We need a single-phase energy meter for DIN rail, one module wide, to sell with solar inverters. It reads the mains voltage itself, takes the current from an outside current transformer (40 mA at 100 A) and reports to the inverter over RS485. The fitter should be able to page through readings on the front, and a lamp should flash with the energy. Plan for 100,000 a year. We mould plastics and stamp small parts. No mould may have more than two side slides, and final assembly is by hand, from one side, into a part lying in a fixture.

It goes on a 35 x 7.5 rail (IEC 60715, 34.7 to 35.3 wide, 1 mm lips) in a row at 18 mm pitch, and its front shows through a 46 mm cover window, so make that part 45 high. Keep it under 110 mm tall and 100 g. The door is 75 mm from the mounting plate. Once unwired, it must come off by hand with under 30 N and its neighbours in place. A duct below leaves no room for a screwdriver. Prewired boards get 5 g knocks in transport.

Supply is 230 V, 50 Hz, and it may use 1.5 W. Cabinets run from -25 to 55 °C. Mains wires are 0.5 to 2.5 mm², tightened to 0.5 N m (IEC 60999-1); signal wires are 0.2 to 1 mm². Fitters lean on screwdrivers: allow 100 N at the mains, 30 N at the signals, and 50 N from a thumb on the front. It must be IP20, and the signal side must stand 4 kV from the mains for a minute. Mains and signal connections must be sealable separately with 0.8 mm wire, with nothing loose to lose. People must be able to work on the signal wires while the mains stays sealed.

**Design reasoning**

**What the 18 mm slot leaves**

Width is the scarce dimension. Two side walls of 1.6 mm leave 14.8 mm for a mains supply, two mains clamps, two signal ports and a display. The loads are local: 0.5 N m and 100 N at a mains screw, 30 N at a signal screw and 50 N on the front. None of them should reach a solder joint unaided. On the rail, a 100 g meter with a 5 g knock pulls with 0.1 x 9.81 x 5 = 4.9 N, so the rail grip must exceed that and still release below 30 N.

**Three steps, with the wires on two of them**

The case is 100 mm high at the rear, 76.2 in the middle and 45 at the nose. Mains terminals sit in the rear step, one at each end. Signal ports sit in the middle step, and the nose carries the display. All screws face forward, because the sides touch the neighbours.

**Splitting the case across its width**

A box that opens at the front would need a core about 60 mm deep. At 0.5 degrees of draft that costs 60 x tan 0.5° = 0.52 mm on each side, or 1 mm of the 14.8, and every board would have to slide in blind. I split the case near its left face instead. The shell's cavity is then 15.2 mm deep and its draft costs 0.13 mm. Everything drops in from one side, as the assembly bench needs.

Shell and cover are injection moulded in flame-retardant polycarbonate (PC V0). It insulates and keeps its stiffness at cabinet heat. The floors are 1.6 mm thick, with 1.0 left under the shallow slots in the sides, or 0.6 where the cover lies on the shell's inner walls. One slide at each end of the shell's mould forms the wire mouths and sealing eyes. Screwdriver ports would need a third slide at the front, so they are notches open to the seam, and tongues on the cover close them. The cover's own two slides form the barbs of its snap hooks.

Four brass tubular rivets close the case. Their heads sit 0.8 mm below the side faces, so neighbours lie flat. The rivets pass through plastic tubes that insulate them and locate the main board.

**Holding the rail without reaching underneath**

A latch pulled down with a screwdriver is ruled out by the duct. A moulded spring arm would stay bent for years in a warm cabinet and relax. I use a fixed upper hook that overlaps the rail by 1.7 mm, and a sliding lower catch in acetal, pushed up by a steel coil spring. To remove the meter, lift it and tilt it out. It leaves within its own 18 mm, so the neighbours stay in place.

At rest the catch's seat is 34.4 mm from the upper one, so every permitted rail pushes it back. A 20 degree slope on the seat wedges the lip against the case. A rail of 35.3 moves it 0.9 and the lift adds 1.7, which makes 2.6 of the 3.0 mm travel.

The spring is 0.7 mm stainless wire, 4.8 outside, with seven active coils. Its rate is 70,000 x 0.7⁴ / (8 x 4.1³ x 7) = 4.4 N/mm. It is 13 mm long when free and 10.8 fitted. The grip is therefore 2.5 x 4.4 = 11 N on the narrowest rail, and release takes 4.8 x 4.4 = 21 N on the widest.

**Mains clamps that close on themselves**

A soldered screw block would be simple, but with pins 3.6 mm apart, 0.5 N m could pull on each joint with 0.5 / 0.0036 = 140 N. I use a rising cage. An M3 screw bears on a fixed brass tab and draws a folded steel cage forward, which squeezes the wire against the tab's back. The clamp force, about 0.5 / (0.18 x 0.003) = 930 N, stays within screw, cage, wire and tab. The case takes the torque through the cage's pocket.

The cage opens 3.2 mm and closes fully. A tongue on it shuts the wire mouth behind the rising floor, so a wire cannot be clamped on the wrong side. The tab is 5 x 1 mm and seated on both sides of the cage, 6.4 mm apart. A 100 N push gives 100 x 6.4 / 4 / 0.83 = 190 MPa, and half-hard brass yields at about 360. Cage and tab are stamped in progressive dies.

**Turning the signal screws to the front**

Bought two-pole blocks take wire to 1 mm². Soldered straight to the main board, their screws would face a neighbour. Each block therefore sits on a small cross board, 1.2 mm thick, at right angles to the main board. Two fingers are soldered into slots and the far edge stands in a groove of the cover. With 30 N on the screw nearer the groove, the cross board sees about 30 x 5.3 x 5.9 / 11.2 / 1.18 = 71 MPa, well within FR4's 340 or so. With 30 N on the other screw, 30 x 9.1 / 11.2 = 24 N goes through the fingers' solder.

**Four flaps, each with its own seal**

One loose cover per end could be lost, and would open mains and signals together. Instead there are four identical hinged flaps, one per connection, each with its own sealing eye. The eye's 1.3 mm hole takes the 0.8 mm wire. Each flap opens 91 degrees.

The mains flap swings down over the signal wires, so the ledge they leave from is sunk 3.2 mm and open to the front. The wires lie forward in that trough while the signal flap is open, so on a wired meter the signal flap must be opened before the mains flap. A new signal wire goes in with the mains flap shut.

**Boards, display and button**

The main board lies 3.4 mm from the right face and leaves 11.4 mm above it for tall parts. It is to carry an off-line switching supply, the metering chip and isolated ports, whose parts aren't in the model yet. A display board stands across the nose on a 20-pin angle header, with a six-digit LCD, a tactile switch and room for the pulse LED, which is still to be drawn.

The bezel is moulded with two slides for its hooks and slides onto the nose from the side. It holds a die-cut clear window, a light pipe and the button. Screws, rivets, blocks, header, LCD and switch are bought.

**Building it from one side**

1. Solder LCD, switch and header to the display board, and the blocks to the cross boards.
2. Solder the tabs and these boards into the main board, then clamp cages and screws on the tabs.
3. Lower the electronics into the shell.
4. Fit window, light pipe and button to the bezel, and press it in.
5. Add catch with spring, then the four flaps.
6. Snap on the cover, calibrate, and set the rivets.

**Check against the brief**

- Pitch 18: met at nominal, with no allowance. The width tolerance must run downward only.
- Front 45 high: met. Height: met, 100 mm.
- Door at 75 mm: met. The button's face is 65.5 + 7.5 - 5.2 = 67.8 mm from the plate, or 68 with its float.
- Mass under 100 g: estimated at 60 g, to be weighed.
- Rail widths: met by calculation. Release under 30 N: to be tested. The spring takes 21 N and the weight up to 1 N, with friction on top, and on the widest rail the tilt uses the catch's 0.2 mm guide play. Rails with 1.5 mm lips do not fit.
- 5 g knocks: met by calculation upward, where the spring's 11 N or more stands against 4.9 N, and outward, where hook and catch both reach behind the lips. Along the rail only friction holds the meter, so the row needs end stops.
- Wire sizes: met at the mains, where 2.5 mm² is about 2.1 mm across and the cage opens 3.2, and up to 1 mm² at the signals; 0.2 mm² there is to be tested. Clamping at 0.5 N m: not met as drawn. Even with its ends held, the cage's floor sees about 930 x 6 / 8 / 2.25 = 310 MPa, and DC01 yields at 280 or less. The cage needs hardening or a stronger steel, and then the test.
- Screwdriver pushes: met by calculation in the mains clamps; to be tested at the signals, where solder carries up to 24 N. The 100 N push also tilts the meter about one rail lip and pulls on the hook or catch at the other with about 100 x (42.6 - 18.7) / 34 = 70 N, which is to be tested. Thumb push of 50 N: the bezel is estimated at 24 MPa; bezel, flaps and the switch, which is the button's only stop, are to be tested. If the switch can't bear 50 N, the button needs a stop of its own.
- Separate seals, and signal work with the mains sealed: met. The reverse does not hold: reopening the mains on a wired meter means breaking the signal seal too.
- IP20: no opening admits a 12.5 mm ball; the jointed finger is to be tried.
- 4 kV: to be tested. I estimate 6.5 mm from mains to the current transformer's port and 7.2 to the bus. The rivets are closest, at 5.5.
- 1.5 W: allowed for at 1.2 W, to be measured. The supply and its surge protection are unproven.
- -25 to 55 °C: to be tested. In a packed row only the edges cool, about 329 x 18 mm = 59 cm² with the back counted, so the rise could pass 1.2 / (0.0059 x 8) = 25 K. The LCD is the part to watch: it must be ordered for 55 + 25 = 80 °C or more.
- Current input, RS485, paging and lamp: terminals, LCD, button and light pipe are drawn. The circuits must be designed, then tested with firmware.
- Two slides per mould: met. Assembly from one side: met for placing every part, but the rivets' tails are flared on the far side, so the fixture must hold that tool.
- 100,000 a year: not shown. Mould cavities and hand assembly time are to be worked out.

The riveted case cannot be repaired. A failed meter is exchanged whole.

design.py (build123d, millimetres) builds the pieces and their assembly, and ends with product, the parts list, where each made piece names the folder of its shop programs. Its other words: bodies: what moves as one, the first standing still; joins: how the copies of a body hold; joints: a tree, each at 0 in the pose drawn; after: joints that move first; holds_by: the pair that keeps a setting, or hand, or load; stops: copies that meet at the end of a range; couples: gears, screws, belts and cables; followers: pushed along until they touch; springs: their two ends; order: each copy with the way it comes from, and how far; show: about six seconds of the product at work; stands: false if it is held, hung or bolted down; mounted: what a wall, door or bench holds; set: formed after fitting; yearly: how many are made in a year; spec: the ratings, loads, sizes and flows of such a product; turn: leaves its place by turning; tools: tool points with their payload.

FILE: design.py
"""One-module DIN rail energy meter for an outside current transformer, with an RS485 port."""
from math import radians, tan

from build123d import *


# Case. Places are (depth from the back, height from the middle); both ends are alike.
WIDTH, TOP = 18, 50
REAR_D = 36.7
MID_D, MID_H = 52.1, 38.1
NOSE_D, NOSE_H = 64.5, 22.5
CHAMFER, BEVEL_D, BEVEL_H = 1.5, 1.7, 45.5
SIDE = 1.2
WALL, RIB, FLOOR, DRAFT, PLAY, LOOSE, LEAD_IN = 1.2, 1, 1.6, 0.5, 0.2, 0.3, 0.4
MIDDLE, SEAM = WIDTH / 2, WIDTH - SIDE
INNER_W = WIDTH - 2 * (FLOOR + PLAY)
LEAN = (SEAM - FLOOR) * tan(radians(DRAFT))
RIM, FIELD_DEEP, FIELD_CORNER = 3, 0.3, 1.3
FIELD_REAR, FIELD_MID, FIELD_RAIL = 32.7, 48.7, 22.1
SLOTS_AT, SLOT_PITCH, SLOT = (17, 39.1), (8.9, 2.1), (7.6, 1.5)

# Tubular rivets, DIN 7340
RIVETS = [(d, end * h) for d, h in ((8.8, 30.5), (48.4, 16)) for end in (1, -1)]
RIVET_D, RIVET_BORE, RIVET_HEAD, RIVET_RIM, COUNTERBORE = 2, 1.6, 3.2, 0.4, 4.5
RIVET_HOLE, BOSS_D, TUBE_D, SLEEVE_D, TUBE_TOP = 2.2, 6.4, 4.7, 7.2, 15.4

# Foot for a top-hat rail 35 x 7.5, IEC 60715
RAIL_FLOOR, RAIL_TOP, RAIL_LIP, LIP_SLOT, LIP_ROOT = 5.2, 18.7, 1, 1.3, 1.1
HOOK_REACH, HOOK_TIP, HOOK_ROOT = 1.7, 2.5, 21
RAIL_LOW, HOOK_D = -RAIL_TOP, RAIL_FLOOR - LIP_SLOT
RAIL_SEAT, SEAT_SLOPE = 34.4, 20  # the catch at rest: every rail pushes it back, and its seat wedges the lip to the floor
CATCH_TRAVEL = round(2 * RAIL_TOP - RAIL_SEAT, 1)  # 0.4 more than frees the hook from a rail of 35.3
CATCH_W, CATCH_T, CATCH_FOOT = 10, 1.5, 1.6
CATCH_LIP, CATCH_REACH, CATCH_EDGE = 3.2, 1.2, 0.5  # lets the tilted case off a rail that lies on a plate
CHANNEL_D, CHANNEL_TOP, CHANNEL_LOW, CHANNEL_LIP = 3.2, -21, -36.2, 3.8
SPRING_AT, SPRING_OD, SPRING_WIRE, SPRING_COILS, SPRING_FREE = 5.1, 4.8, 0.7, 7, 13
SPRING_ROOM = SPRING_AT + SPRING_OD / 2 + LOOSE
SPRING_LOW = WALL - TOP + LEAN / 2
SPRING_FITTED = CHANNEL_LOW - LEAN - CATCH_FOOT - SPRING_LOW

# Sealable terminal flaps, measured from their pivots
MAINS_PIVOT, SIGNAL_PIVOT = PIVOTS = (35.3, 37), (50.7, 23.7)
PIN_D, SWELL, MAINS_SWELL, SIGNAL_SWELL = 1.6, 0.4, 40.6, 25.2  # the sides swell round the pins, up to these heights
FLAP_W, FLAP_L, FLAP_FACE = WIDTH - 2 * (SIDE + PLAY), 12, 1
FLAP_T, FLAP_BACK, KEEL_W, PIN_L, FLAP_OPEN = 1.6, 2, 6.2, 1.3, 91
TIP_W, TIP_L, TIP_R = 13, 13, 0.9
GROOVE_W, GROOVE_FROM, GROOVE_DEEP, GROOVE_R = 1.6, 6.2, 2, 3
EYE_AT, EYE_W, EYE_T, EYE_OUT, EYE_HOLE = 10.4, 3.4, 1.3, 1.3, 1.3
PIP_AT, PIP_R, PIP_OUT = 8.8, 0.55, 0.35
STAY_AT, STAY_R, STAY_OUT = (1.3, 0.9), 0.5, 0.3  # bumps behind which an open flap stays
EAR_W, EAR_TOP = 1.1, 38.4
MAINS_WALL, SIGNAL_WALL = (d - FLAP_BACK for d, h in PIVOTS)
DIMPLES = [(d - 0.05, h + PIP_AT) for d, h in PIVOTS]  # set back, so that they draw the flaps shut
STAYS = [(d + STAY_AT[0], h + STAY_AT[1]) for d, h in PIVOTS]
SHELF = MAINS_PIVOT[1] - FLAP_FACE - PLAY
# The ledge is sunk and open to the front, so that the signal wires lie forward under the open mains flap.
SHELF_D, WIRE_ROOM, POST_T = 37, 3.2, 2
LEDGE = SHELF - WIRE_ROOM

# Mains terminals: rising cage with an M3 screw, 0.5 to 2.5 mm2, IEC 60999-1
TERMINAL_H, DRIVER_HOLE, MOUTH = 42.6, 4.8, 4.3
HEAD_SUNK = 4  # keeps the screw 6.3 from a sealing wire
SCREW_D, SCREW_L, SCREW_PITCH, HEAD_D, HEAD_H, HEAD_PLAY = 3, 8, 0.5, 5.6, 2.4, 0.5
CAGE_W, CAGE_L, CAGE_T, CAGE_R, CAGE_TRAVEL, POCKET_WALL = 9, 6, 1.5, 0.75, 3.2, 1.4
GUARD_W, GUARD_L = 2.6, 3  # the tongue that shuts the mouth behind the cage
TAB_W, TAB_T, TAB_R, TAB_SEAT = 5, 1, 0.3, 1.2
TAB_LEG_H, TAB_PIN, TAB_PITCH, TAB_HOLE = 33.7, 1.5, 3.6, 1.9
HEAD_STOP = MAINS_WALL - HEAD_SUNK
SCREW_AT = HEAD_STOP - HEAD_PLAY - HEAD_H
TAB_AT = SCREW_AT - SCREW_L - TAB_T / 2
CAGE_AT = TAB_AT - TAB_T / 2 - CAGE_TRAVEL - CAGE_T
CAGE_H = 3 * CAGE_T + CAGE_TRAVEL + TAB_T + CAGE_R
CAGE_LAP = CAGE_W / 2 - CAGE_T - CAGE_R
CAGE_ARMS = [(-1, CAGE_H - CAGE_T - 0.05, CAGE_LAP + CAGE_R / 3), (1, CAGE_H, CAGE_LAP + CAGE_T)]  # side, height, reach past the screw
POCKET_LOW, POCKET_TOP = (TERMINAL_H + way * (CAGE_L / 2 + PLAY) for way in (-1, 1))
GUARD_BACK, GUARD_TOP = CAGE_AT - GUARD_L - LOOSE, TERMINAL_H + CAGE_L / 2 + CAGE_R + CAGE_T + LOOSE
TAB_TIP = POCKET_TOP + TAB_SEAT
MOUTH_AT = CAGE_AT + CAGE_T + CAGE_TRAVEL / 2 - PLAY

# Hooks that hold the cover's corners down on the mains terminals
SNAP_AT, SNAP_W, SNAP_L, SNAP_NOSE, SNAP_BARB = 27, 4, 8, 2, 0.5

# Screw blocks for the current transformer and the bus, Metz Connect type 086, each on a small cross board
BLOCK_W, BLOCK_T, BLOCK_L, BLOCK_PITCH, BLOCK_PORT, BLOCK_MOUTH = 7.5, 7.3, 8.5, 3.81, 2.8, 2.6
BLOCK_PIN, BLOCK_PIN_L, BLOCK_HOLE, WIRE_SLOT = (0.9, 0.5), 3.5, 1.1, 4.4
CROSS_H, CROSS_T, FINGER_W, FINGER_PITCH, FINGER_SLOT = 26.6, 1.2, 2, 4, (3, 1.5)
BLOCK_AT, BLOCK_H = SIGNAL_WALL - LOOSE - BLOCK_L, LEDGE - WALL - LOOSE - BLOCK_T / 2
CROSS_AT = BLOCK_AT - CROSS_T / 2

# Front. Places are (to the right, height from the middle).
WINDOW_H, OPENING = 2.75, (8.6, 28.5)
BUTTON_AT, BUTTON, BUTTON_R, BUTTON_OUT = (2.3, -16.3), 4.3, 0.6, 1
LAMP_AT, LAMP_D = (-3.7, BUTTON_AT[1]), 1.7
BEZEL_T, BEZEL_SEAT, NOSE_LIP = 1.5, 62.5, 20.2
CRUSH, CRUSH_W, CRUSH_PITCH = 0.1, 0.6, 10  # ribs by which the bezel grips the nose's lips
BUTTON_CORE, BUTTON_FLANGE, BUTTON_FLOAT = 1.6, 6.3, 0.15
PIPE_COLLAR, PIPE_D, PIPE_ROOT, PIPE_L = 3, 1.5, 1.8, 4.3
PANE, PANE_T, REVEAL, SILL = (13.4, 31), 1, 1.1, 2
LCD, LCD_T, PAD, PAD_X, PAD_T = (11.6, 31), 2.8, (6.5, 28), -1.5, 1
SWITCH, SWITCH_BODY, SWITCH_H, SWITCH_TRAVEL, PLUNGER_D = 4.5, 3.2, 5, 0.25, 2.5
SWITCH_GRID, SWITCH_HOLE = (5, 3), 0.9
BEZEL_BACK, BEZEL_W = NOSE_D - BEZEL_T, WIDTH - 2 * SIDE
PANE_AT = NOSE_D - REVEAL - PANE_T

# Boards
MAIN_Z, MAIN_T, MAIN_BACK, MAIN_FRONT, BOARD_GAP, LEAD_OUT = 3.4, 1.6, 7, 54.2, 0.5, 0.8
DISPLAY_W, DISPLAY_L, DISPLAY_T, DISPLAY_GRIP = 14, 41.8, 1.2, 1.2
PITCH, LEAD_D, LEAD_HOLE, LCD_LEADS, HEADER_LEADS = 1.27, 0.45, 0.65, 16, 20
HEADER_D, HEADER_T, HEADER_PIN = 53, 2, 0.4
BARRIER_H = 2.5  # keeps the main board 6.3 from the rail, through the seam
MAIN_TOP, LEAD_END = MAIN_Z + MAIN_T, MIDDLE - MAIN_Z + LEAD_OUT
DISPLAY_FACE = BEZEL_BACK - RIB - SWITCH_H
DISPLAY_BACK = DISPLAY_FACE - DISPLAY_T
HEADER_X = MIDDLE - MAIN_TOP - HEADER_T / 2
ROW = sorted(WINDOW_H + ((LCD_LEADS - 1) / 2 - k) * PITCH for k in range(HEADER_LEADS))
LCD_PINS = [(-LCD[0] / 2, h) for h in ROW[-LCD_LEADS:]]

CASE = Plane((MIDDLE, 0, TOP), (0, -1, 0), (-1, 0, 0)).location  # depth, height, across from the right side
FRONT = Plane((0, 0, TOP), (1, 0, 0), (0, -1, 0)).location  # to the right, height, depth
ON = (Align.CENTER, Align.CENTER, Align.MIN)

BACK_CORNER = [(0, BEVEL_H), (BEVEL_D, TOP)]
STEPS = [(MAINS_WALL, TOP), (MAINS_WALL, SHELF), (SHELF_D, SHELF), (SHELF_D, LEDGE),
         (SIGNAL_WALL, LEDGE), (SIGNAL_WALL, NOSE_H), (BEZEL_SEAT, NOSE_H)]
FOOT = [(0, RAIL_LOW), (RAIL_FLOOR, RAIL_LOW), (RAIL_FLOOR, RAIL_TOP), (RAIL_FLOOR - LIP_ROOT, RAIL_TOP),
        (HOOK_D, RAIL_TOP - HOOK_REACH), (HOOK_TIP, RAIL_TOP - HOOK_REACH), (0, HOOK_ROOT)]
CHANNEL = [(SPRING_ROOM, CHANNEL_LOW), (CHANNEL_D, CHANNEL_LOW), (CHANNEL_D, CHANNEL_TOP), (RAIL_FLOOR, CHANNEL_TOP)]
TAB_FOOT = [(LEAD_END, (TAB_PITCH + TAB_PIN) / 2), (LEAD_END, (TAB_PITCH - TAB_PIN) / 2), (MIDDLE - MAIN_TOP, (TAB_PITCH - TAB_PIN) / 2)]
# Openings under the flaps, as (wall, height, size): notches from the seam, which tongues of the cover close
PORTS = [(MAINS_WALL, TERMINAL_H, DRIVER_HOLE), (SIGNAL_WALL, BLOCK_H, BLOCK_T + 2 * LOOSE)]


def both_ends(points):
    """The points of the upper end, then those of the lower end on the way back."""
    return [*points, *((d, -h) for d, h in reversed(points))]


def outline(*points):
    """A polygon through points that run clockwise."""
    return Polygon(*reversed(points), align=None)


def span(x0, x1, y0, y1, mode=Mode.ADD):
    """A rectangle by its four sides."""
    with Locations(((x0 + x1) / 2, (y0 + y1) / 2)):
        Rectangle(abs(x1 - x0), abs(y1 - y0), mode=mode)


def side_plate():
    """What shell and cover have alike: the outer face lies on z = 0."""
    with BuildPart() as side:
        with BuildSketch():
            outline(*both_ends([
                *BACK_CORNER, (REAR_D - CHAMFER, TOP), (REAR_D, TOP - CHAMFER),
                (REAR_D, MAINS_SWELL + SWELL), (REAR_D + SWELL, MAINS_SWELL), (REAR_D + SWELL, MID_H),
                (MID_D - CHAMFER, MID_H), (MID_D, MID_H - CHAMFER),
                (MID_D, SIGNAL_SWELL + SWELL), (MID_D + SWELL, SIGNAL_SWELL), (MID_D + SWELL, NOSE_H),
                (NOSE_D - CHAMFER, NOSE_H), (NOSE_D, NOSE_H - CHAMFER)]), *FOOT)
            with Locations(*both_ends(PIVOTS)):
                Circle((PIN_D + PLAY) / 2, mode=Mode.SUBTRACT)
            with Locations(*RIVETS):
                Circle(COUNTERBORE / 2, mode=Mode.SUBTRACT)
        extrude(amount=SIDE)
        with BuildSketch() as field:
            outline(*both_ends([
                (RAIL_FLOOR + RIM, FIELD_RAIL), (RIM, FIELD_RAIL), (RIM, TOP - RIM), (FIELD_REAR, TOP - RIM),
                (FIELD_REAR, MID_H - RIM), (FIELD_MID, MID_H - RIM), (FIELD_MID, NOSE_H - RIM),
                (NOSE_D - RIM, NOSE_H - RIM)]))
            chamfer(field.vertices(), FIELD_CORNER)
        extrude(amount=FIELD_DEEP, mode=Mode.SUBTRACT)
        with BuildSketch():  # blind slots
            with Locations(*both_ends([SLOTS_AT])), GridLocations(*SLOT_PITCH, 2, 2):
                SlotOverall(*SLOT)
        extrude(amount=2 * FIELD_DEEP, mode=Mode.SUBTRACT)
        with BuildSketch(Plane.XY.offset(SIDE)):  # ears beside the signal flaps
            for end in (1, -1):
                span(SIGNAL_WALL - WALL, SIGNAL_WALL, end * LEDGE, end * EAR_TOP)
        extrude(amount=EAR_W)
        with BuildSketch(Plane.XY.offset(SIDE)):  # lip behind the catch
            span(0, WALL, CHANNEL_LOW + PLAY, RAIL_LOW)
        extrude(amount=CHANNEL_LIP - SIDE)
        with BuildSketch(Plane.XY.offset(SIDE)):  # sill that carries window and bezel and screens the LCD's pins
            span(PANE_AT - WALL, PANE_AT, WINDOW_H - OPENING[1] / 2, WINDOW_H + OPENING[1] / 2)
        extrude(amount=SILL, taper=3)
        with Locations(*[(d, h, SIDE + STAY_OUT - STAY_R) for d, h in both_ends(STAYS)]):
            Sphere(STAY_R)
        with Locations(*[(d, h, SIDE + PLAY + PIP_R - PIP_OUT) for d, h in both_ends(DIMPLES)]):
            Sphere(PIP_R, mode=Mode.SUBTRACT)  # dimples of the flaps' detents
    return side.part


def guides():
    """Ribs that keep the cages, the tabs and the spring in the middle"""
    with BuildPart() as ribs:
        with BuildSketch(Plane.XY.offset(FLOOR)):
            for h in (TERMINAL_H, -TERMINAL_H):
                span(CAGE_AT + WALL, SCREW_AT, h - RIB / 2, h + RIB / 2)
        extrude(amount=MIDDLE - CAGE_W / 2 - LOOSE - FLOOR, taper=DRAFT)
        with BuildSketch(Plane.XY.offset(SIDE)):  # on the tab's edge, at both sides of the cage
            for end in (1, -1):
                span(TAB_AT - TAB_T / 2, TAB_AT + TAB_T / 2, end * (POCKET_LOW - POCKET_WALL - LOOSE), end * POCKET_LOW)
                span(GUARD_BACK + 2 * RIB, TAB_AT + TAB_T / 2, end * POCKET_TOP, end * TAB_TIP)
        extrude(amount=MIDDLE - TAB_W / 2 - SIDE, taper=DRAFT)
        with BuildSketch(Plane.XY.offset(SIDE)):  # behind the tab's tip, beside the cage's tongue
            for end in (1, -1):
                span(GUARD_BACK + 2 * RIB, TAB_AT - TAB_T / 2, end * POCKET_TOP, end * TAB_TIP)
        extrude(amount=MIDDLE - GUARD_W / 2 - LOOSE - SIDE, taper=DRAFT)
        chamfer(ribs.edges().group_by(Axis.Z)[-1], PLAY)
        with BuildSketch(Plane.XY.offset(FLOOR)):
            span(SPRING_AT - WALL / 2, SPRING_AT + WALL / 2, SPRING_LOW + WALL, SPRING_LOW + SPRING_FITTED - CATCH_TRAVEL - RIB)
        extrude(amount=MIDDLE - SPRING_OD / 2 - LOOSE - FLOOR, taper=DRAFT)
    return ribs.part


def rooms():
    """The inside of the shell at the seam"""
    with BuildSketch() as room:
        outline(*BACK_CORNER, *both_ends(STEPS), (SPRING_ROOM, -TOP), *CHANNEL,
                (RAIL_FLOOR, RAIL_TOP), (CHAMFER, RAIL_TOP), (0, HOOK_ROOT))
        offset(amount=-WALL, kind=Kind.INTERSECTION)
        fillet(room.vertices().filter_by(lambda v: v.X < CAGE_AT or (abs(v.Y) < SHELF and v.X < SIGNAL_WALL)), WALL / 2)
        span(DISPLAY_FACE, NOSE_D, -NOSE_LIP, NOSE_LIP)
        for end in (1, -1):
            span(CAGE_AT - WALL, MAINS_WALL, end * (POCKET_LOW - POCKET_WALL), end * TOP, Mode.SUBTRACT)
            span(GUARD_BACK - WALL, CAGE_AT, end * (POCKET_TOP - 2 * WALL), end * TOP, Mode.SUBTRACT)
            span(CAGE_AT - LEAN, HEAD_STOP, end * POCKET_LOW, end * POCKET_TOP)  # cage pocket
            span(HEAD_STOP + RIB, MAINS_WALL - WALL, end * POCKET_LOW, end * POCKET_TOP)  # gap before the screw's head
            span(GUARD_BACK, TAB_AT, end * (POCKET_TOP - WALL), end * GUARD_TOP)  # way of the cage's tongue
            span(TAB_AT + TAB_T + WALL, MAINS_WALL - WALL, end * (POCKET_TOP + RIB), end * (TOP - WALL))  # room of the cover's hook
            for d in (DISPLAY_BACK - PLAY - RIB, DISPLAY_FACE + LOOSE):  # display board groove
                span(d, d + RIB, end * (DISPLAY_L / 2 - DISPLAY_GRIP), end * NOSE_H, Mode.SUBTRACT)
        Polygon((SPRING_ROOM, WALL - TOP), *CHANNEL, (RAIL_FLOOR, RAIL_LOW + RIB), (-RIB, RAIL_LOW + RIB),
                (-RIB, CHANNEL_LOW), (WALL, CHANNEL_LOW), (WALL, PLAY - BEVEL_H),
                (2 * SPRING_AT - SPRING_ROOM, WALL - TOP), align=None)  # channel of catch and spring
    return room.sketch


def make_shell():
    side, room, ribs = side_plate(), rooms(), guides()
    with BuildPart() as shell:
        with BuildSketch(Plane.XY.offset(SIDE)):
            outline(*both_ends(BACK_CORNER + STEPS), *FOOT)
        extrude(amount=SEAM - SIDE, taper=DRAFT)
        with BuildSketch(Plane.XY.offset(SEAM)):
            add(room)
        extrude(amount=FLOOR - SEAM, taper=DRAFT, mode=Mode.SUBTRACT)
        with BuildSketch(Plane.XY.offset(SIDE)):  # the floor ends behind the window
            span(PANE_AT - WALL / 2, NOSE_D, LEAN - NOSE_LIP, NOSE_LIP - LEAN)
        extrude(amount=FLOOR - SIDE, mode=Mode.SUBTRACT)
        add([side, ribs])  # the right side repeats the left
        with Locations(*[(d, h, FLOOR) for d, h in RIVETS]):  # seats of the main board
            Cylinder(BOSS_D / 2, MAIN_Z - FLOOR, align=ON)
        with BuildSketch(Plane.XY.offset(MAIN_Z)), Locations(*RIVETS):  # tubes that insulate the rivets
            Circle(TUBE_D / 2)
        extrude(amount=TUBE_TOP - MAIN_Z, taper=DRAFT)
        with Locations(*[(d, h, SIDE) for d, h in RIVETS]):
            Cone(RIVET_HOLE / 2, RIVET_HOLE / 2 + LEAN, TUBE_TOP - SIDE, align=ON, mode=Mode.SUBTRACT)
        with Locations((SIGNAL_WALL - POST_T / 2, 0, MIDDLE)), GridLocations(0, SHELF + LEDGE - PLAY, 1, 2):
            Box(POST_T, WIRE_ROOM + PLAY, EYE_W)  # posts that carry the front eyes and stop the mains flaps
        for d, h in both_ends([(d, h + EYE_AT) for d, h in PIVOTS]):  # sealing eyes
            with BuildSketch(Plane.XZ.offset(-h)) as eye:
                span(d - FLAP_BACK - PLAY, d + EYE_OUT, MIDDLE - EYE_W / 2, MIDDLE + EYE_W / 2)
                fillet(eye.vertices().group_by(Axis.X)[-1], RIB)
                with Locations((d + EYE_OUT - RIB - EYE_HOLE / 2, MIDDLE)):
                    Circle(EYE_HOLE / 2, mode=Mode.SUBTRACT)
            extrude(amount=EYE_T / 2, both=True)
        add([notches(), end_holes()], mode=Mode.SUBTRACT)
    return shell.part


def notches():
    """What opens toward the seam at each end: ports, the tab's seat and lead-ins"""
    edge, seat = MIDDLE + TAB_W / 2, TAB_T / 2 + TAB_W * tan(radians(DRAFT))
    flank = [(TAB_T / 2 + LEAD_IN, SEAM), (seat, edge), (TAB_T / 2, edge - TAB_W)]
    with BuildPart() as cuts:
        with BuildSketch(Plane.YZ.offset(HEAD_STOP - PLAY)) as port:  # for the screwdriver
            with Locations((TERMINAL_H, MIDDLE - DRIVER_HOLE / 2)):
                Trapezoid(DRIVER_HOLE + 2 * LEAN, SEAM - FLOOR, 90 + DRAFT, align=ON[1:])
            fillet(port.vertices().group_by(Axis.Y)[0], DRIVER_HOLE / 2 - LOOSE)
        extrude(amount=HEAD_SUNK + PLAY)
        with BuildSketch(Plane.XY.offset(SEAM)), Locations((SIGNAL_WALL, BLOCK_H)):  # round the screw block
            Rectangle(4 * WALL, BLOCK_T + 2 * LOOSE)
        extrude(amount=MIDDLE - BLOCK_W / 2 - LOOSE - SEAM, taper=DRAFT)
        with BuildSketch(Plane.XZ.offset(-TAB_LEG_H)):
            outline(*[(TAB_AT + d, z) for d, z in flank], *[(TAB_AT - d, z) for d, z in reversed(flank)])
        extrude(amount=TAB_LEG_H - TAB_TIP - PLAY)
        with BuildSketch(Plane.XY.offset(SEAM)):
            span(CAGE_AT - LEAD_IN, HEAD_STOP + LEAD_IN, POCKET_LOW - LEAD_IN, POCKET_TOP + LEAD_IN)
        extrude(amount=-2, taper=15)
        mirror(about=Plane.XZ)
        with BuildSketch(Plane.XY.offset(SEAM)):  # ramp down to the spring's seat
            span(SPRING_AT - SPRING_OD / 2, SPRING_AT + SPRING_OD / 2, WALL / 2 - TOP, -BEVEL_H)
        extrude(amount=-3, taper=15)
    return cuts.part


def end_holes():
    """At each end a funnel for the mains wire, a flared slot for the signal wires and the eye of the cover's hook"""
    with BuildPart() as holes:
        with BuildSketch(Plane.XZ.offset(-TOP)), Locations((MOUTH_AT, MIDDLE)):
            Circle(MOUTH / 2)
        extrude(amount=TOP - GUARD_TOP + PLAY, taper=10)
        with BuildSketch(Plane.XZ.offset(-LEDGE)), Locations((BLOCK_AT + BLOCK_MOUTH, MIDDLE)):
            RectangleRounded(WIRE_SLOT, BLOCK_W, BLOCK_PORT / 2)
        extrude(amount=WALL + PLAY, taper=20)
        with BuildSketch(Plane.XZ.offset(-TOP)):
            span(SNAP_AT - SNAP_W / 2 - PLAY, SNAP_AT + SNAP_W / 2 + PLAY, SEAM - SNAP_L - SNAP_NOSE, SEAM - SNAP_L)
        extrude(amount=WALL + PLAY)
        mirror(about=Plane.XZ)
    return holes.part


def make_cover():
    side, room, ribs = side_plate(), rooms(), guides()
    with BuildPart() as cover:
        add(side)
        with BuildSketch(Plane.XY.offset(SIDE)):  # step that enters the shell
            outline(*both_ends(BACK_CORNER + STEPS), *FOOT)
            add(room, mode=Mode.INTERSECT)
            for d, h, size in PORTS:
                with Locations(*both_ends([(d - WALL, h)])):
                    Rectangle(2 * WALL, size)
            offset(amount=-LOOSE / 2, kind=Kind.INTERSECTION)
            span(DISPLAY_FACE, NOSE_D, -NOSE_H, NOSE_H, Mode.SUBTRACT)
        extrude(amount=FLOOR - SIDE)
        add(ribs)
        for (d, h, size), wide in zip(PORTS, (DRIVER_HOLE, BLOCK_W + 2 * LOOSE)):  # tongues
            with BuildSketch(Plane.XY.offset(FLOOR)), Locations(*both_ends([(d - (WALL + LOOSE) / 2, h)])):
                Rectangle(WALL, size - LOOSE)
            extrude(amount=MIDDLE - wide / 2 - FLOOR, taper=2 * DRAFT)
        with BuildSketch(Plane.XY.offset(FLOOR)), Locations(*both_ends([(CROSS_AT, CROSS_H)])):  # cross board grooves
            with GridLocations(CROSS_T + PLAY + WALL, 0, 2, 1):
                Rectangle(WALL, FINGER_PITCH + FINGER_W)
        extrude(amount=2, taper=8)
        back, wall, barb = TOP - WALL - LOOSE / 2 - RIB, TOP - WALL - LOOSE / 2, SIDE + SNAP_L
        with BuildSketch(Plane.YZ.offset(SNAP_AT)):  # hooks
            outline((back, FLOOR), (back + PLAY, barb + SNAP_NOSE), (wall, barb + SNAP_NOSE), (wall + SNAP_BARB + 0.1, barb + LEAD_IN),
                    (wall + SNAP_BARB + 0.1, barb), (wall, barb), (wall, FLOOR))
            mirror(about=Plane.YZ)
        extrude(amount=SNAP_W / 2, both=True)
        with BuildSketch(Plane.XY.offset(FLOOR)):  # lengthens the way from the mains parts to the rail
            span(RAIL_FLOOR + WALL + LOOSE, RAIL_FLOOR + WALL + LOOSE + RIB, CHANNEL_TOP, RAIL_TOP)
        extrude(amount=BARRIER_H, taper=DRAFT)
        with BuildSketch(Plane.XY.offset(FLOOR)), Locations(*RIVETS):  # sleeves: they bottom on the tubes and trap the board
            Circle(SLEEVE_D / 2)
        extrude(amount=WIDTH - MAIN_TOP - PLAY - FLOOR, taper=DRAFT)
        with Locations(*[(d, h, WIDTH - TUBE_TOP) for d, h in RIVETS]):
            Cone(TUBE_D / 2, (TUBE_D + PLAY) / 2, TUBE_TOP - MAIN_TOP, align=ON, mode=Mode.SUBTRACT)
            Hole(RIVET_HOLE / 2)
        mirror(about=Plane.XY.offset(MIDDLE), mode=Mode.REPLACE)
    return cover.part


def make_rivet():
    with BuildPart() as rivet:
        with BuildSketch(Plane.XZ) as section:
            span(RIVET_BORE / 2, RIVET_D / 2, SIDE, SEAM)
            for z in (SIDE - RIVET_RIM, SEAM):
                span(RIVET_BORE / 2, RIVET_HEAD / 2, z, z + RIVET_RIM)
            levels = section.vertices().group_by(Axis.Y)
            fillet(levels[0] + levels[-1], 0.3)
        revolve(axis=Axis.Z)
    return rivet.part


def make_flap():
    with BuildPart() as flap:
        with BuildSketch(Plane.YZ):
            span(0, FLAP_L, FLAP_FACE - FLAP_T, FLAP_FACE)
            Circle(FLAP_FACE)
        extrude(amount=FLAP_W / 2, both=True)
        with BuildSketch(Plane.YZ) as tip:
            span(FLAP_L, TIP_L, -FLAP_BACK, FLAP_FACE)
            fillet(tip.vertices().group_by(Axis.X)[-1].sort_by(Axis.Y)[-1], TIP_R)
        extrude(amount=TIP_W / 2, both=True)
        with BuildSketch(Plane.YZ):  # keel under the groove
            outline((GROOVE_FROM - FLAP_BACK, 0), (FLAP_L, 0), (FLAP_L, -FLAP_BACK), (GROOVE_FROM + RIB, -FLAP_BACK))
        extrude(amount=KEEL_W / 2, both=True)
        with BuildSketch(Plane.YZ) as groove:  # for the sealing wire
            span(GROOVE_FROM - PLAY, TIP_L, FLAP_FACE - GROOVE_DEEP, FLAP_FACE + GROOVE_R)
            fillet(groove.vertices().group_by(Axis.X)[0].sort_by(Axis.Y)[0], GROOVE_R)
        extrude(amount=GROOVE_W / 2, both=True, mode=Mode.SUBTRACT)
        with Locations((0, EYE_AT)):
            Box(EYE_W + 2 * LOOSE, EYE_T + 2 * LOOSE, 2 * FLAP_BACK, mode=Mode.SUBTRACT)
        Cylinder(PIN_D / 2, FLAP_W + 2 * PIN_L, rotation=(0, 90, 0))
        rims = flap.edges().sort_by(Axis.X)
        chamfer([rims[0], rims[-1]], LOOSE)  # lead-ins of the pins
        with Locations((0, PIP_AT)), GridLocations(FLAP_W - 2 * (PIP_R - PIP_OUT), 0, 2, 1):
            Sphere(PIP_R, rotation=(0, 90, 0))  # detent pips
    return flap.part


def make_catch():
    """The sprung lower hook of the rail foot"""
    back, seat, foot = WALL + PLAY, RAIL_TOP - RAIL_SEAT, CHANNEL_LOW - LEAN
    neck, face, tip = CHANNEL_TOP + LEAN + CATCH_TRAVEL, RAIL_FLOOR - LOOSE, seat + CATCH_REACH
    wedge = [(seat + (RAIL_FLOOR - RAIL_LIP - d) * tan(radians(SEAT_SLOPE)), d) for d in (face, CATCH_LIP)]
    with BuildPart() as catch:
        with BuildSketch(Plane.XY.offset(back)):
            span(-INNER_W / 2, INNER_W / 2, foot - CATCH_FOOT, RAIL_LOW)
        extrude(amount=CATCH_T)
        with BuildSketch(Plane.YZ):  # head with the rail's seat and a ramped nose
            outline((CHANNEL_TOP, back), (CHANNEL_TOP, back + CATCH_T), (neck, back + CATCH_T), (neck, face), *wedge,
                    (tip - LOOSE, CATCH_LIP), (tip, CATCH_LIP - LOOSE), (tip, CATCH_LIP - LOOSE - CATCH_EDGE),
                    (seat - RIB, PLAY), (neck, PLAY), (RAIL_LOW, back))
        extrude(amount=CATCH_W / 2, both=True)
        with BuildSketch(Plane.XY.offset(back + CATCH_T)):  # foot: the spring's seat and the upper stop
            span(-INNER_W / 2, INNER_W / 2, foot - CATCH_FOOT, foot)
        extrude(amount=SPRING_AT + SPRING_OD / 2 - back - CATCH_T, taper=DRAFT)
        with Locations((0, foot - CATCH_FOOT, SPRING_AT)):
            Cylinder(SPRING_OD / 2 - SPRING_WIRE - PLAY, 2 * WALL, rotation=(90, 0, 0))
    return catch.part


def make_spring():
    """The coil spring under the catch"""
    with BuildPart() as spring:
        Cylinder(SPRING_OD / 2, SPRING_FITTED, align=ON)
        Hole(SPRING_OD / 2 - SPRING_WIRE)
    return spring.part


def make_cage():
    """A strip folded round the wire; its ends overlap and carry the thread"""
    with BuildPart() as cage:
        for way, top, reach in CAGE_ARMS:
            with BuildSketch(Plane.XZ) as arm:
                with Locations((0, top / 2)):
                    RectangleRounded(CAGE_W, top, CAGE_R + CAGE_T)
                    RectangleRounded(CAGE_W - 2 * CAGE_T, top - 2 * CAGE_T, CAGE_R, mode=Mode.SUBTRACT)
                span(0, -way * CAGE_W, 0, top, Mode.SUBTRACT)
                span(0, -way * reach, top - CAGE_T, top)
            extrude(amount=CAGE_L / 2, both=True)
        with BuildSketch(Plane.YZ):  # guard tongue, bent back from the floor
            with Locations((CAGE_L / 2, -CAGE_R)):
                Circle(CAGE_R + CAGE_T)
                Circle(CAGE_R, mode=Mode.SUBTRACT)
            span(CAGE_L / 2, CAGE_L, -CAGE_R, CAGE_H, Mode.INTERSECT)
            span(CAGE_L / 2 + CAGE_R, CAGE_L / 2 + CAGE_R + CAGE_T, -GUARD_L, -CAGE_R)
        extrude(amount=GUARD_W / 2, both=True)
        with Locations((0, 0, CAGE_H / 2)):
            Cylinder(SCREW_D / 2, CAGE_H, align=ON, mode=Mode.SUBTRACT)
    return cage.part


def tab_outline():
    tip, leg = TAB_TIP - TAB_LEG_H, (TAB_PITCH + TAB_PIN) / 2
    return [(-TAB_W / 2, -leg), (-TAB_W / 2, tip), (TAB_W / 2, tip), (TAB_W / 2, leg), *both_ends(TAB_FOOT)]


def make_tab():
    """The fixed jaw of a mains terminal; the case seats it at both sides of the cage, and its two pins are soldered in"""
    with BuildPart() as tab:
        with BuildSketch() as flat:
            outline(*tab_outline())
            fillet(flat.vertices(), TAB_R)
        extrude(amount=TAB_T / 2, both=True)
    return tab.part


def make_screw():
    """Pan head screw ISO 7045, class 8.8"""
    with BuildPart() as screw:
        Cylinder(HEAD_D / 2, HEAD_H, align=ON)
        fillet(screw.edges().sort_by(Axis.Z)[-1], 0.6)
        with BuildSketch():
            Circle(SCREW_D / 2)
        extrude(amount=-SCREW_L)
        with BuildSketch(Plane.XY.offset(HEAD_H)), PolarLocations(0, 2, angular_range=180):
            Rectangle(3, 0.7)
        extrude(amount=-1.5, mode=Mode.SUBTRACT)
    return screw.part


def make_block():
    """A two-pole screw block: each screw stands over its own pin, and the wires enter from +y"""
    poles = GridLocations(BLOCK_PITCH, 0, 2, 1).locations
    with BuildPart() as block:
        Box(BLOCK_W, BLOCK_T, BLOCK_L, align=ON)
        with BuildSketch(Plane.XY.offset(BLOCK_L)), Locations(poles):
            Circle(BLOCK_PORT / 2)
        extrude(amount=-0.6, mode=Mode.SUBTRACT)
        with BuildSketch(Plane.XY.offset(BLOCK_L)), Locations(poles):
            Rectangle(0.5, 2.5)
        extrude(amount=-1.3, mode=Mode.SUBTRACT)
        with BuildSketch(Plane.XZ.offset(-BLOCK_T / 2)), Locations((0, BLOCK_MOUTH)), Locations(poles):
            Rectangle(2.4, BLOCK_PORT)
        extrude(amount=6, mode=Mode.SUBTRACT)
        with BuildSketch(), Locations(poles):
            Rectangle(*BLOCK_PIN)
        extrude(amount=-BLOCK_PIN_L)
    return block.part


def make_cross_board():
    """Carries a screw block on either face; its two fingers are soldered into plated slots of the main board"""
    half, gap = (FINGER_PITCH + FINGER_W) / 2, (FINGER_PITCH - FINGER_W) / 2
    with BuildPart() as board:
        with BuildSketch() as flat:
            span(-INNER_W / 2, LEAD_END, -half, half)
            span(MIDDLE - MAIN_TOP, LEAD_END, -gap, gap, Mode.SUBTRACT)
            fillet(flat.vertices(), 0.5)
        extrude(amount=CROSS_T)
        with Locations((0, BLOCK_H - CROSS_H)), GridLocations(BLOCK_PITCH, 0, 2, 1):
            Hole(BLOCK_HOLE / 2)
    return board.part


def lip_grooves(play):
    """The room that the drafted lips of the nose take in the bezel"""
    with BuildPart() as grooves:
        with BuildSketch(Plane.YZ.offset(BEZEL_W / 2)):
            for end in (1, -1):
                span(end * (NOSE_LIP - LEAN - play / 2), end * TOP, BEZEL_SEAT - WALL - LEAN - play, BEZEL_SEAT)
        extrude(amount=-BEZEL_W, taper=DRAFT)
    return grooves.part


def make_bezel():
    neck, hook = NOSE_LIP - LOOSE, BEZEL_SEAT - WALL - LOOSE
    loose, tight = lip_grooves(PLAY), lip_grooves(-CRUSH)
    with BuildPart() as bezel:
        with BuildSketch(Plane.YZ) as face:
            span(-NOSE_H, NOSE_H, BEZEL_SEAT - PLAY, NOSE_D)
            chamfer(face.vertices().group_by(Axis.Y)[-1], CHAMFER)
            span(RIB - neck, neck - RIB, hook, BEZEL_BACK, Mode.SUBTRACT)
        extrude(amount=BEZEL_W / 2, both=True)
        with BuildSketch(Plane.YZ):  # hooks behind the lips of the nose
            for end in (1, -1):
                span(end * (neck - RIB), end * (neck + RIB), hook - RIB, BEZEL_SEAT)
        extrude(amount=INNER_W / 2, both=True)
        add(loose, mode=Mode.SUBTRACT)
        with Locations((0, 0, hook - RIB)), GridLocations(CRUSH_PITCH, 2 * neck, 2, 2):  # crush ribs
            Box(CRUSH_W, 2 * RIB, BEZEL_SEAT - hook + RIB, align=ON)
        add(tight, mode=Mode.SUBTRACT)
        with BuildSketch(Plane.XY.offset(BEZEL_BACK)):
            with Locations((0, WINDOW_H)):
                Rectangle(*OPENING)
            with Locations(BUTTON_AT):
                RectangleRounded(BUTTON + LOOSE, BUTTON + LOOSE, BUTTON_R + LOOSE / 2)
            with Locations(LAMP_AT):
                Circle(LAMP_D / 2)
        extrude(amount=BEZEL_T, mode=Mode.SUBTRACT)
        with Locations((0, WINDOW_H, PANE_AT)):  # seat of the window, between skirts that stand on the sills
            Box(BEZEL_W, PANE[1], BEZEL_BACK - PANE_AT, align=ON)
            Box(PANE[0] + PLAY, PANE[1] + 2 * PLAY, PANE_T, align=ON, mode=Mode.SUBTRACT)
        with Locations((*BUTTON_AT, BEZEL_BACK)):  # room over the flange for the tolerances under it
            Box(BUTTON_FLANGE + 2 * LOOSE, BUTTON + 2 * LOOSE, BUTTON_FLOAT, align=ON, mode=Mode.SUBTRACT)
    return bezel.part


def make_window():
    with BuildPart() as window:
        with BuildSketch():
            RectangleRounded(*PANE, PANE_T)
        extrude(amount=PANE_T)
    return window.part


def make_button():
    with BuildPart() as button:
        with BuildSketch():
            RectangleRounded(BUTTON, BUTTON, BUTTON_R)
        extrude(amount=BEZEL_T + BUTTON_OUT)
        fillet(button.edges().group_by(Axis.Z)[-1], 0.2)
        with BuildSketch():  # flange
            RectangleRounded(BUTTON_FLANGE, BUTTON, BUTTON_R)
        extrude(amount=-RIB)
        chamfer(button.edges().group_by(Axis.Z)[0], LEAD_IN)  # rides onto the switch as the front slides in
        Cylinder(BUTTON_CORE / 2, 2 * RIB, mode=Mode.SUBTRACT)  # core
    return button.part


def make_light_pipe():
    """From the LED to the pulse opening, with a collar behind the bezel"""
    with BuildPart() as pipe:
        Cylinder(PIPE_D / 2, BEZEL_T, align=ON)
        with BuildSketch():
            Circle(PIPE_COLLAR / 2)
        extrude(amount=-RIB)
        with Locations((0, 0, -PIPE_L)):
            Cone(PIPE_D / 2, PIPE_ROOT / 2, PIPE_L - RIB, align=ON)
    return pipe.part


def make_main_board():
    """Supply, metering and bus; the rivets' tubes locate it"""
    inset = WALL + BOARD_GAP
    tongue = POCKET_LOW - POCKET_WALL - BOARD_GAP
    (notch_d, notch_h), hole = RIVETS[0], (TUBE_D + PLAY) / 2
    with BuildPart() as board:
        with BuildSketch() as flat:
            outline(*both_ends([
                (MAIN_BACK, notch_h - hole), (notch_d, notch_h - hole), (notch_d, SHELF - inset),
                (notch_d + SLEEVE_D / 2, tongue), (MAINS_WALL - inset, tongue),
                (MAINS_WALL - inset, LEDGE - inset), *((d - inset, h - inset) for d, h in STEPS[-3:-1]), (MAIN_FRONT, NOSE_H - inset)]))
            fillet(flat.vertices().filter_by_position(Axis.X, TAB_AT, NOSE_D), 1)
            with Locations(*RIVETS):
                Circle(hole, mode=Mode.SUBTRACT)
        extrude(amount=MAIN_T)
        with Locations(*both_ends([(TAB_AT, TAB_LEG_H)])), GridLocations(0, TAB_PITCH, 1, 2):
            Hole(TAB_HOLE / 2)
        with BuildSketch(), Locations(*both_ends([(CROSS_AT, CROSS_H)])), GridLocations(0, FINGER_PITCH, 1, 2):
            SlotOverall(*FINGER_SLOT, rotation=90)
        extrude(amount=MAIN_T, mode=Mode.SUBTRACT)
        with Locations(*[(HEADER_D, h) for h in ROW]):
            Hole(LEAD_HOLE / 2)
    return board.part


def make_display_board():
    """Carries LCD, switch and pulse LED"""
    with BuildPart() as board:
        Box(DISPLAY_W, DISPLAY_L, DISPLAY_T, align=ON)
        with Locations(*LCD_PINS, *[(HEADER_X, h) for h in ROW]):
            Hole(LEAD_HOLE / 2)
        with Locations(BUTTON_AT), GridLocations(*SWITCH_GRID, 2, 2):
            Hole(SWITCH_HOLE / 2)
    return board.part


def make_header():
    """The angle header between the two boards"""
    bend = MAIN_TOP + HEADER_T / 2
    with BuildPart() as header:
        with BuildSketch(Plane.XY.offset(MAIN_TOP)):
            span(DISPLAY_BACK - HEADER_T, DISPLAY_BACK, ROW[0] - PITCH / 2, ROW[-1] + PITCH / 2)
        extrude(amount=HEADER_T)
        with BuildSketch(Plane.XY.offset(MAIN_Z - LEAD_OUT)), Locations(*[(HEADER_D, h) for h in ROW]):
            Rectangle(HEADER_PIN, HEADER_PIN)
        extrude(amount=bend - MAIN_Z + LEAD_OUT)
        with BuildSketch(Plane.YZ.offset(HEADER_D - HEADER_PIN / 2)), Locations(*[(h, bend) for h in ROW]):
            Rectangle(HEADER_PIN, HEADER_PIN)
        extrude(amount=DISPLAY_FACE + LEAD_OUT - HEADER_D)
    return header.part


def make_pad():
    """A self-adhesive foam spacer under the LCD"""
    with BuildPart() as pad:
        with BuildSketch():
            RectangleRounded(*PAD, PAD_T / 2)
        extrude(amount=PAD_T)
    return pad.part


def make_lcd():
    with BuildPart() as lcd:
        with Locations((0, WINDOW_H)):
            Box(*LCD, LCD_T, align=ON)
        with BuildSketch(Plane.XY.offset(LCD_T / 2)), Locations(*LCD_PINS):
            Circle(LEAD_D / 2)
        extrude(amount=-LCD_T / 2 - PAD_T - DISPLAY_T - LEAD_OUT)
    return lcd.part


def make_switch():
    """The body of the tactile switch"""
    with BuildPart() as switch:
        Box(SWITCH, SWITCH, SWITCH_BODY, align=ON)
        with Locations((0, 0, RIB)):
            Cylinder(PLUNGER_D / 2 + 0.05, SWITCH_BODY, align=ON, mode=Mode.SUBTRACT)
        with BuildSketch(Plane.XY.offset(RIB)), GridLocations(*SWITCH_GRID, 2, 2):
            Circle((SWITCH_HOLE - PLAY) / 2)
        extrude(amount=-RIB - DISPLAY_T - LEAD_OUT)
    return switch.part


def make_plunger():
    """The moving part of the tactile switch"""
    with BuildPart() as plunger:
        with Locations((0, 0, RIB + SWITCH_TRAVEL)):
            Cylinder(PLUNGER_D / 2, SWITCH_H - RIB - SWITCH_TRAVEL, align=ON)
    return plunger.part

if __name__ == "__main__":
    flap, cage, screw, tab, rivet = make_flap(), make_cage(), make_screw(), make_tab(), make_rivet()
    block, cross_board = make_block(), make_cross_board()
    ends = [FRONT, FRONT * Rot(Z=180)]
    assembly = Compound(children=[
        CASE * make_shell(),  # Shell-1
        CASE * make_cover(),  # Cover-1
        *[CASE * Pos(d, h) * rivet for d, h in RIVETS],  # Rivet
        *[end * Pos(0, h, d) * flap for d, h in PIVOTS for end in ends],  # Flap
        FRONT * make_catch(),  # Rail catch-1
        Pos(0, -SPRING_AT, TOP + SPRING_LOW) * make_spring(),  # Catch spring-1
        *[end * Pos(0, TERMINAL_H, CAGE_AT) * cage for end in ends],  # Terminal cage
        *[end * Pos(0, TERMINAL_H, SCREW_AT) * screw for end in ends],  # Terminal screw
        FRONT * Pos(0, TAB_LEG_H, TAB_AT) * tab,  # Terminal tab-1
        FRONT * Pos(0, -TAB_LEG_H, TAB_AT) * Rot(X=180) * tab,  # Terminal tab-2
        *[end * Pos(0, BLOCK_H, BLOCK_AT) * block for end in ends],  # Terminal block
        FRONT * Pos(0, CROSS_H, BLOCK_AT - CROSS_T) * cross_board,  # Cross board-1
        FRONT * Pos(0, -CROSS_H, BLOCK_AT) * Rot(X=180) * cross_board,  # Cross board-2
        CASE * Pos(Z=MAIN_Z) * make_main_board(),  # Main board-1
        CASE * make_header(),  # Header-1
        FRONT * Pos(Z=DISPLAY_BACK) * make_display_board(),  # Display board-1
        FRONT * Pos(PAD_X, WINDOW_H, DISPLAY_FACE) * make_pad(),  # LCD pad-1
        FRONT * Pos(Z=DISPLAY_FACE + PAD_T) * make_lcd(),  # LCD-1
        FRONT * Pos(*BUTTON_AT, DISPLAY_FACE) * make_switch(),  # Switch-1
        FRONT * Pos(*BUTTON_AT, DISPLAY_FACE) * make_plunger(),  # Switch plunger-1
        FRONT * make_bezel(),  # Bezel-1
        FRONT * Pos(0, WINDOW_H, PANE_AT) * make_window(),  # Window-1
        FRONT * Pos(*BUTTON_AT, BEZEL_BACK) * make_button(),  # Button-1
        FRONT * Pos(*LAMP_AT, BEZEL_BACK) * make_light_pipe(),  # Light pipe-1
    ])


def point(d, h, x=0):
    """A place of the case in the product's coordinates."""
    return [x, -d, TOP + h]


LEFT, AHEAD, BEHIND = [-1, 0, 0], [0, -1, 0], [0, 1, 0]
FLAPS = [("N flap", "Flap-1", MAINS_PIVOT, 1), ("L flap", "Flap-2", MAINS_PIVOT, -1),
         ("CT flap", "Flap-3", SIGNAL_PIVOT, 1), ("bus flap", "Flap-4", SIGNAL_PIVOT, -1)]
POLES = [("N", 1, 1), ("L", 2, -1)]
SCREW_TURN = 360 * CAGE_TRAVEL / SCREW_PITCH
TACTILE = "tactile switch 4.5 x 4.5 x 5, 1.8 N, 12 V 50 mA"

product = {
    "name": "Single-phase DIN rail energy meter",
    "yearly": 100000,
    "pieces": {
        "Shell": {"folder": "shell", "material": "PC V0", "finish": "#d2d2d2 plastic"},
        "Cover": {"folder": "cover", "material": "PC V0", "finish": "#d2d2d2 plastic"},
        "Bezel": {"folder": "bezel", "material": "PC V0", "finish": "#e8e8e5 plastic"},
        "Flap": {"folder": "flap", "material": "PC V0", "finish": "#e8e8e5 plastic"},
        "Button": {"folder": "button", "material": "PC V0", "finish": "#8e8c94 plastic"},
        "Window": {"folder": "window", "material": "PC", "finish": "clear"},
        "Light pipe": {"folder": "light_pipe", "material": "PC", "finish": "#240808 plastic"},  # transparent dark red
        "Rail catch": {"folder": "catch", "material": "acetal (POM)", "finish": "#e8e8e5 plastic"},
        "Catch spring": {"folder": "spring", "material": "stainless steel 304", "finish": "stainless steel"},
        "Terminal cage": {"folder": "cage", "material": "steel DC01", "finish": "zinc steel"},
        "Terminal tab": {"folder": "tab", "material": "brass C260", "finish": "tin"},
        "Main board": {"folder": "main_board", "material": "FR4"},
        "Display board": {"folder": "display_board", "material": "FR4"},
        "Cross board": {"folder": "cross_board", "material": "FR4"},
        "LCD pad": {"folder": "pad", "material": "foam", "finish": "black foam"},
        "Terminal screw": {"bought": f"ISO7045 M{SCREW_D}x{SCREW_L}"},
        "Rivet": {"bought": "tubular rivet DIN 7340 B 2 x 0.2 x 18", "material": "brass C260", "finish": "brass",
                  "grams": 0.2, "set": True},
        "Terminal block": {"bought": "PCB screw terminal block Metz Connect RT03402HBLC, 2 poles at 3.81, wire to 1 mm2",
                           "material": "PA6 V0", "finish": "green plastic", "grams": 1.1},
        "Header": {"bought": "right-angle pin header 1 x 20, pitch 1.27", "finish": "black plastic", "grams": 0.4},
        "LCD": {"bought": "segment LCD 31 x 11.6, six digits, 1/4 duty, 16 pins, 3.3 V", "material": "glass",
                "finish": "#2c3632 plastic", "grams": 2.5},  # glass under a polarising film, made to order
        "Switch": {"bought": TACTILE, "finish": "black plastic", "grams": 0.15},
        "Switch plunger": {"bought": TACTILE, "finish": "black plastic", "grams": 0.02},
    },
    "bodies": {
        "case": ["Shell-1"],
        "catch": ["Rail catch-1"],
        "button": ["Button-1"],
        "plunger": ["Switch plunger-1"],
        **{name: [copy] for name, copy, _, _ in FLAPS},
        **{f"{pole} screw": [f"Terminal screw-{k}"] for pole, k, _ in POLES},
        **{f"{pole} cage": [f"Terminal cage-{k}"] for pole, k, _ in POLES},
    },
    "joins": [
        # a rivet's ready-made head bears on the cover; only its tail is flared, on the shell
        *[[f"Rivet-{k}", half, "stake"] for k in (1, 2, 3, 4) for half in ("Shell-1", "Cover-1")],
        ["Cover-1", "Shell-1", "snap"], ["Bezel-1", "Shell-1", "press"],
        *[[copy, "Main board-1", "solder"] for copy in
          ("Terminal tab-1", "Terminal tab-2", "Cross board-1", "Cross board-2", "Header-1")],
        *[[f"Terminal block-{k}", f"Cross board-{k}", "solder"] for k in (1, 2)],
        *[[copy, "Display board-1", "solder"] for copy in ("Header-1", "LCD-1", "Switch-1")],
        ["LCD pad-1", "Display board-1", "glue"], ["Window-1", "Bezel-1", "glue"], ["Light pipe-1", "Bezel-1", "glue"],
    ],
    "joints": [
        {"name": "catch", "type": "slide", "on": "case", "moves": "catch", "at": point(CHANNEL_D, CHANNEL_TOP),
         "axis": [0, 0, -1], "range": [0, CATCH_TRAVEL]},
        # the switch's dome returns the button to 0; the room ahead of that takes up the tolerances
        *[{"name": name, "type": "slide", "on": "case", "moves": name, "at": point(NOSE_D, BUTTON_AT[1], BUTTON_AT[0]),
           "axis": BEHIND, "range": [start, SWITCH_TRAVEL]} for name, start in (("button", -BUTTON_FLOAT), ("plunger", 0))],
        # pips hold each flap shut and bumps hold it open, against the spring of the cover's corners
        *[{"name": name, "type": "hinge", "on": "case", "moves": name, "at": point(d, end * h), "axis": [end, 0, 0],
           "range": [0, FLAP_OPEN], "holds_by": [copy, "Cover-1"]} for name, copy, (d, h), end in FLAPS],
        # a screw that is undone first backs off until its head meets its stop
        *[{"name": f"{pole} screw", "type": "hinge", "on": "case", "moves": f"{pole} screw",
           "at": point(SCREW_AT, end * TERMINAL_H), "axis": BEHIND, "range": [0, SCREW_TURN],
           "after": {f"{pole} flap": FLAP_OPEN}} for pole, _, end in POLES],
        *[{"name": f"{pole} cage", "type": "slide", "on": "case", "moves": f"{pole} cage",
           "at": point(CAGE_AT, end * TERMINAL_H), "axis": AHEAD, "range": [0, CAGE_TRAVEL]} for pole, _, end in POLES],
    ],
    "couples": [{"follows": f"{pole} cage", "drive": f"{pole} screw", "ratio": SCREW_PITCH / 360,
                 "between": [f"Terminal cage-{k}", f"Terminal screw-{k}"]} for pole, k, _ in POLES],
    "followers": [{"joint": "plunger", "between": ["Switch plunger-1", "Button-1"], "toward": -1}],
    "stops": [
        *[{"joint": "catch", "at": at, "between": ["Rail catch-1", "Shell-1"]} for at in (0, CATCH_TRAVEL)],
        {"joint": "button", "at": -BUTTON_FLOAT, "between": ["Button-1", "Bezel-1"]},
        {"joint": "plunger", "at": SWITCH_TRAVEL, "between": ["Switch plunger-1", "Switch-1"]},
        *[{"joint": name, "at": at, "between": [copy, "Shell-1"]} for name, copy, _, _ in FLAPS for at in (0, FLAP_OPEN)],
        *[{"joint": f"{pole} cage", "at": at, "between": [f"Terminal cage-{k}", other]}
          for pole, k, _ in POLES for at, other in ((0, "Shell-1"), (CAGE_TRAVEL, f"Terminal tab-{k}"))],
    ],
    "springs": [{"copy": "Catch spring-1", "from": ["case", point(SPRING_AT, SPRING_LOW)],
                 "to": ["catch", point(SPRING_AT, SPRING_LOW + SPRING_FITTED)]}],
    "order": [
        {"group": "display", "steps": [
            {"put": ["Display board-1"]},
            {"put": ["Header-1"], "from": BEHIND, "travel": 10},
            {"put": ["Switch-1", "Switch plunger-1"], "from": AHEAD, "travel": 10},
            {"put": ["LCD pad-1"], "from": AHEAD, "travel": 10},
            {"put": ["LCD-1"], "from": AHEAD, "travel": 12}]},
        *[{"group": f"{pole} terminal", "steps": [
            {"put": [f"Terminal cage-{k}"]},
            {"put": [f"Terminal screw-{k}"], "from": AHEAD, "travel": 12}]} for pole, k, _ in POLES],
        *[{"group": port, "steps": [
            {"put": [f"Cross board-{k}"]},
            {"put": [f"Terminal block-{k}"], "from": AHEAD, "travel": 10}]} for k, port in enumerate(("CT port", "bus port"), 1)],
        {"group": "electronics", "steps": [
            {"put": ["Main board-1"]},
            {"put": ["Terminal tab-1", "Terminal tab-2"], "from": LEFT, "travel": 20},
            *[{"put": [group], "from": LEFT, "travel": 20} for group in ("@CT port", "@bus port", "@display")],
            *[{"put": [f"@{pole} terminal"], "from": [0, 0, end], "travel": 15} for pole, _, end in POLES]]},
        {"group": "front", "steps": [
            {"put": ["Bezel-1"]},
            {"put": ["Window-1", "Light pipe-1", "Button-1"], "from": BEHIND, "travel": 12}]},
        {"group": "sprung catch", "steps": [
            {"put": ["Rail catch-1"]},
            {"put": ["Catch spring-1"], "from": [0, 0, -1], "travel": 10}]},
        {"put": ["Shell-1"]},
        *[{"put": [group], "from": LEFT, "travel": 25} for group in ("@electronics", "@front", "@sprung catch")],
        *[{"put": [copy], "from": LEFT, "travel": 25, "turn": {"at": point(d, end * h), "axis": [end, 0, 0], "angle": 45}}
          for _, copy, (d, h), end in FLAPS],
        {"put": ["Cover-1"], "from": LEFT, "travel": 25},
        {"put": [f"Rivet-{k}" for k in (1, 2, 3, 4)], "from": LEFT, "travel": 25},
    ],
    "show": [
        {"move": {"catch": CATCH_TRAVEL}, "seconds": 0.4},
        {"move": {"catch": 0}, "seconds": 0.3},
        {"move": {name: FLAP_OPEN for name, *_ in FLAPS}, "seconds": 1.2},
        {"move": {"N screw": 0.6 * SCREW_TURN, "L screw": 0.6 * SCREW_TURN}, "seconds": 1.5},
        {"move": {name: 0 for name, *_ in FLAPS}, "seconds": 1.2},
        {"move": {"button": SWITCH_TRAVEL}, "seconds": 0.3},
        {"move": {"button": 0}, "seconds": 0.3},
        {"light": True, "seconds": 1},
    ],
    "stands": False,
    "mounted": ["Shell-1"],
    "spec": {
        "size": [WIDTH, NOSE_D + BUTTON_OUT, 2 * TOP],
        "mates": [["Shell-1", "DIN foot"]],
        # unwired with a screwdriver, then lifted against the catch and tilted out by hand
        "swap": {"pull": AHEAD, "grip": "Shell-1", "release": "catch", "live": False, "tools": True},
        # amps is the current transformer's input; the supply takes about 10 mA, and the watts are upper limits
        "volts": 230, "amps": 0.04, "hz": 50, "watts": 1.2, "watts_lost": 1.2, "ip": 20,
        "work": [{"drive": "L screw", "by": "hand", "out": "L cage", "travel": CAGE_TRAVEL}],
        "loads": [{"joint": "L screw", "newton_metres": 0.5}, {"on": "Terminal screw-2", "newtons": 100, "way": BEHIND},
                  {"on": "Flap-1", "newtons": 50, "way": BEHIND}, {"on": "Bezel-1", "newtons": 50, "way": BEHIND},
                  {"on": "Terminal block-1", "newtons": 30, "way": BEHIND}],
    },
}
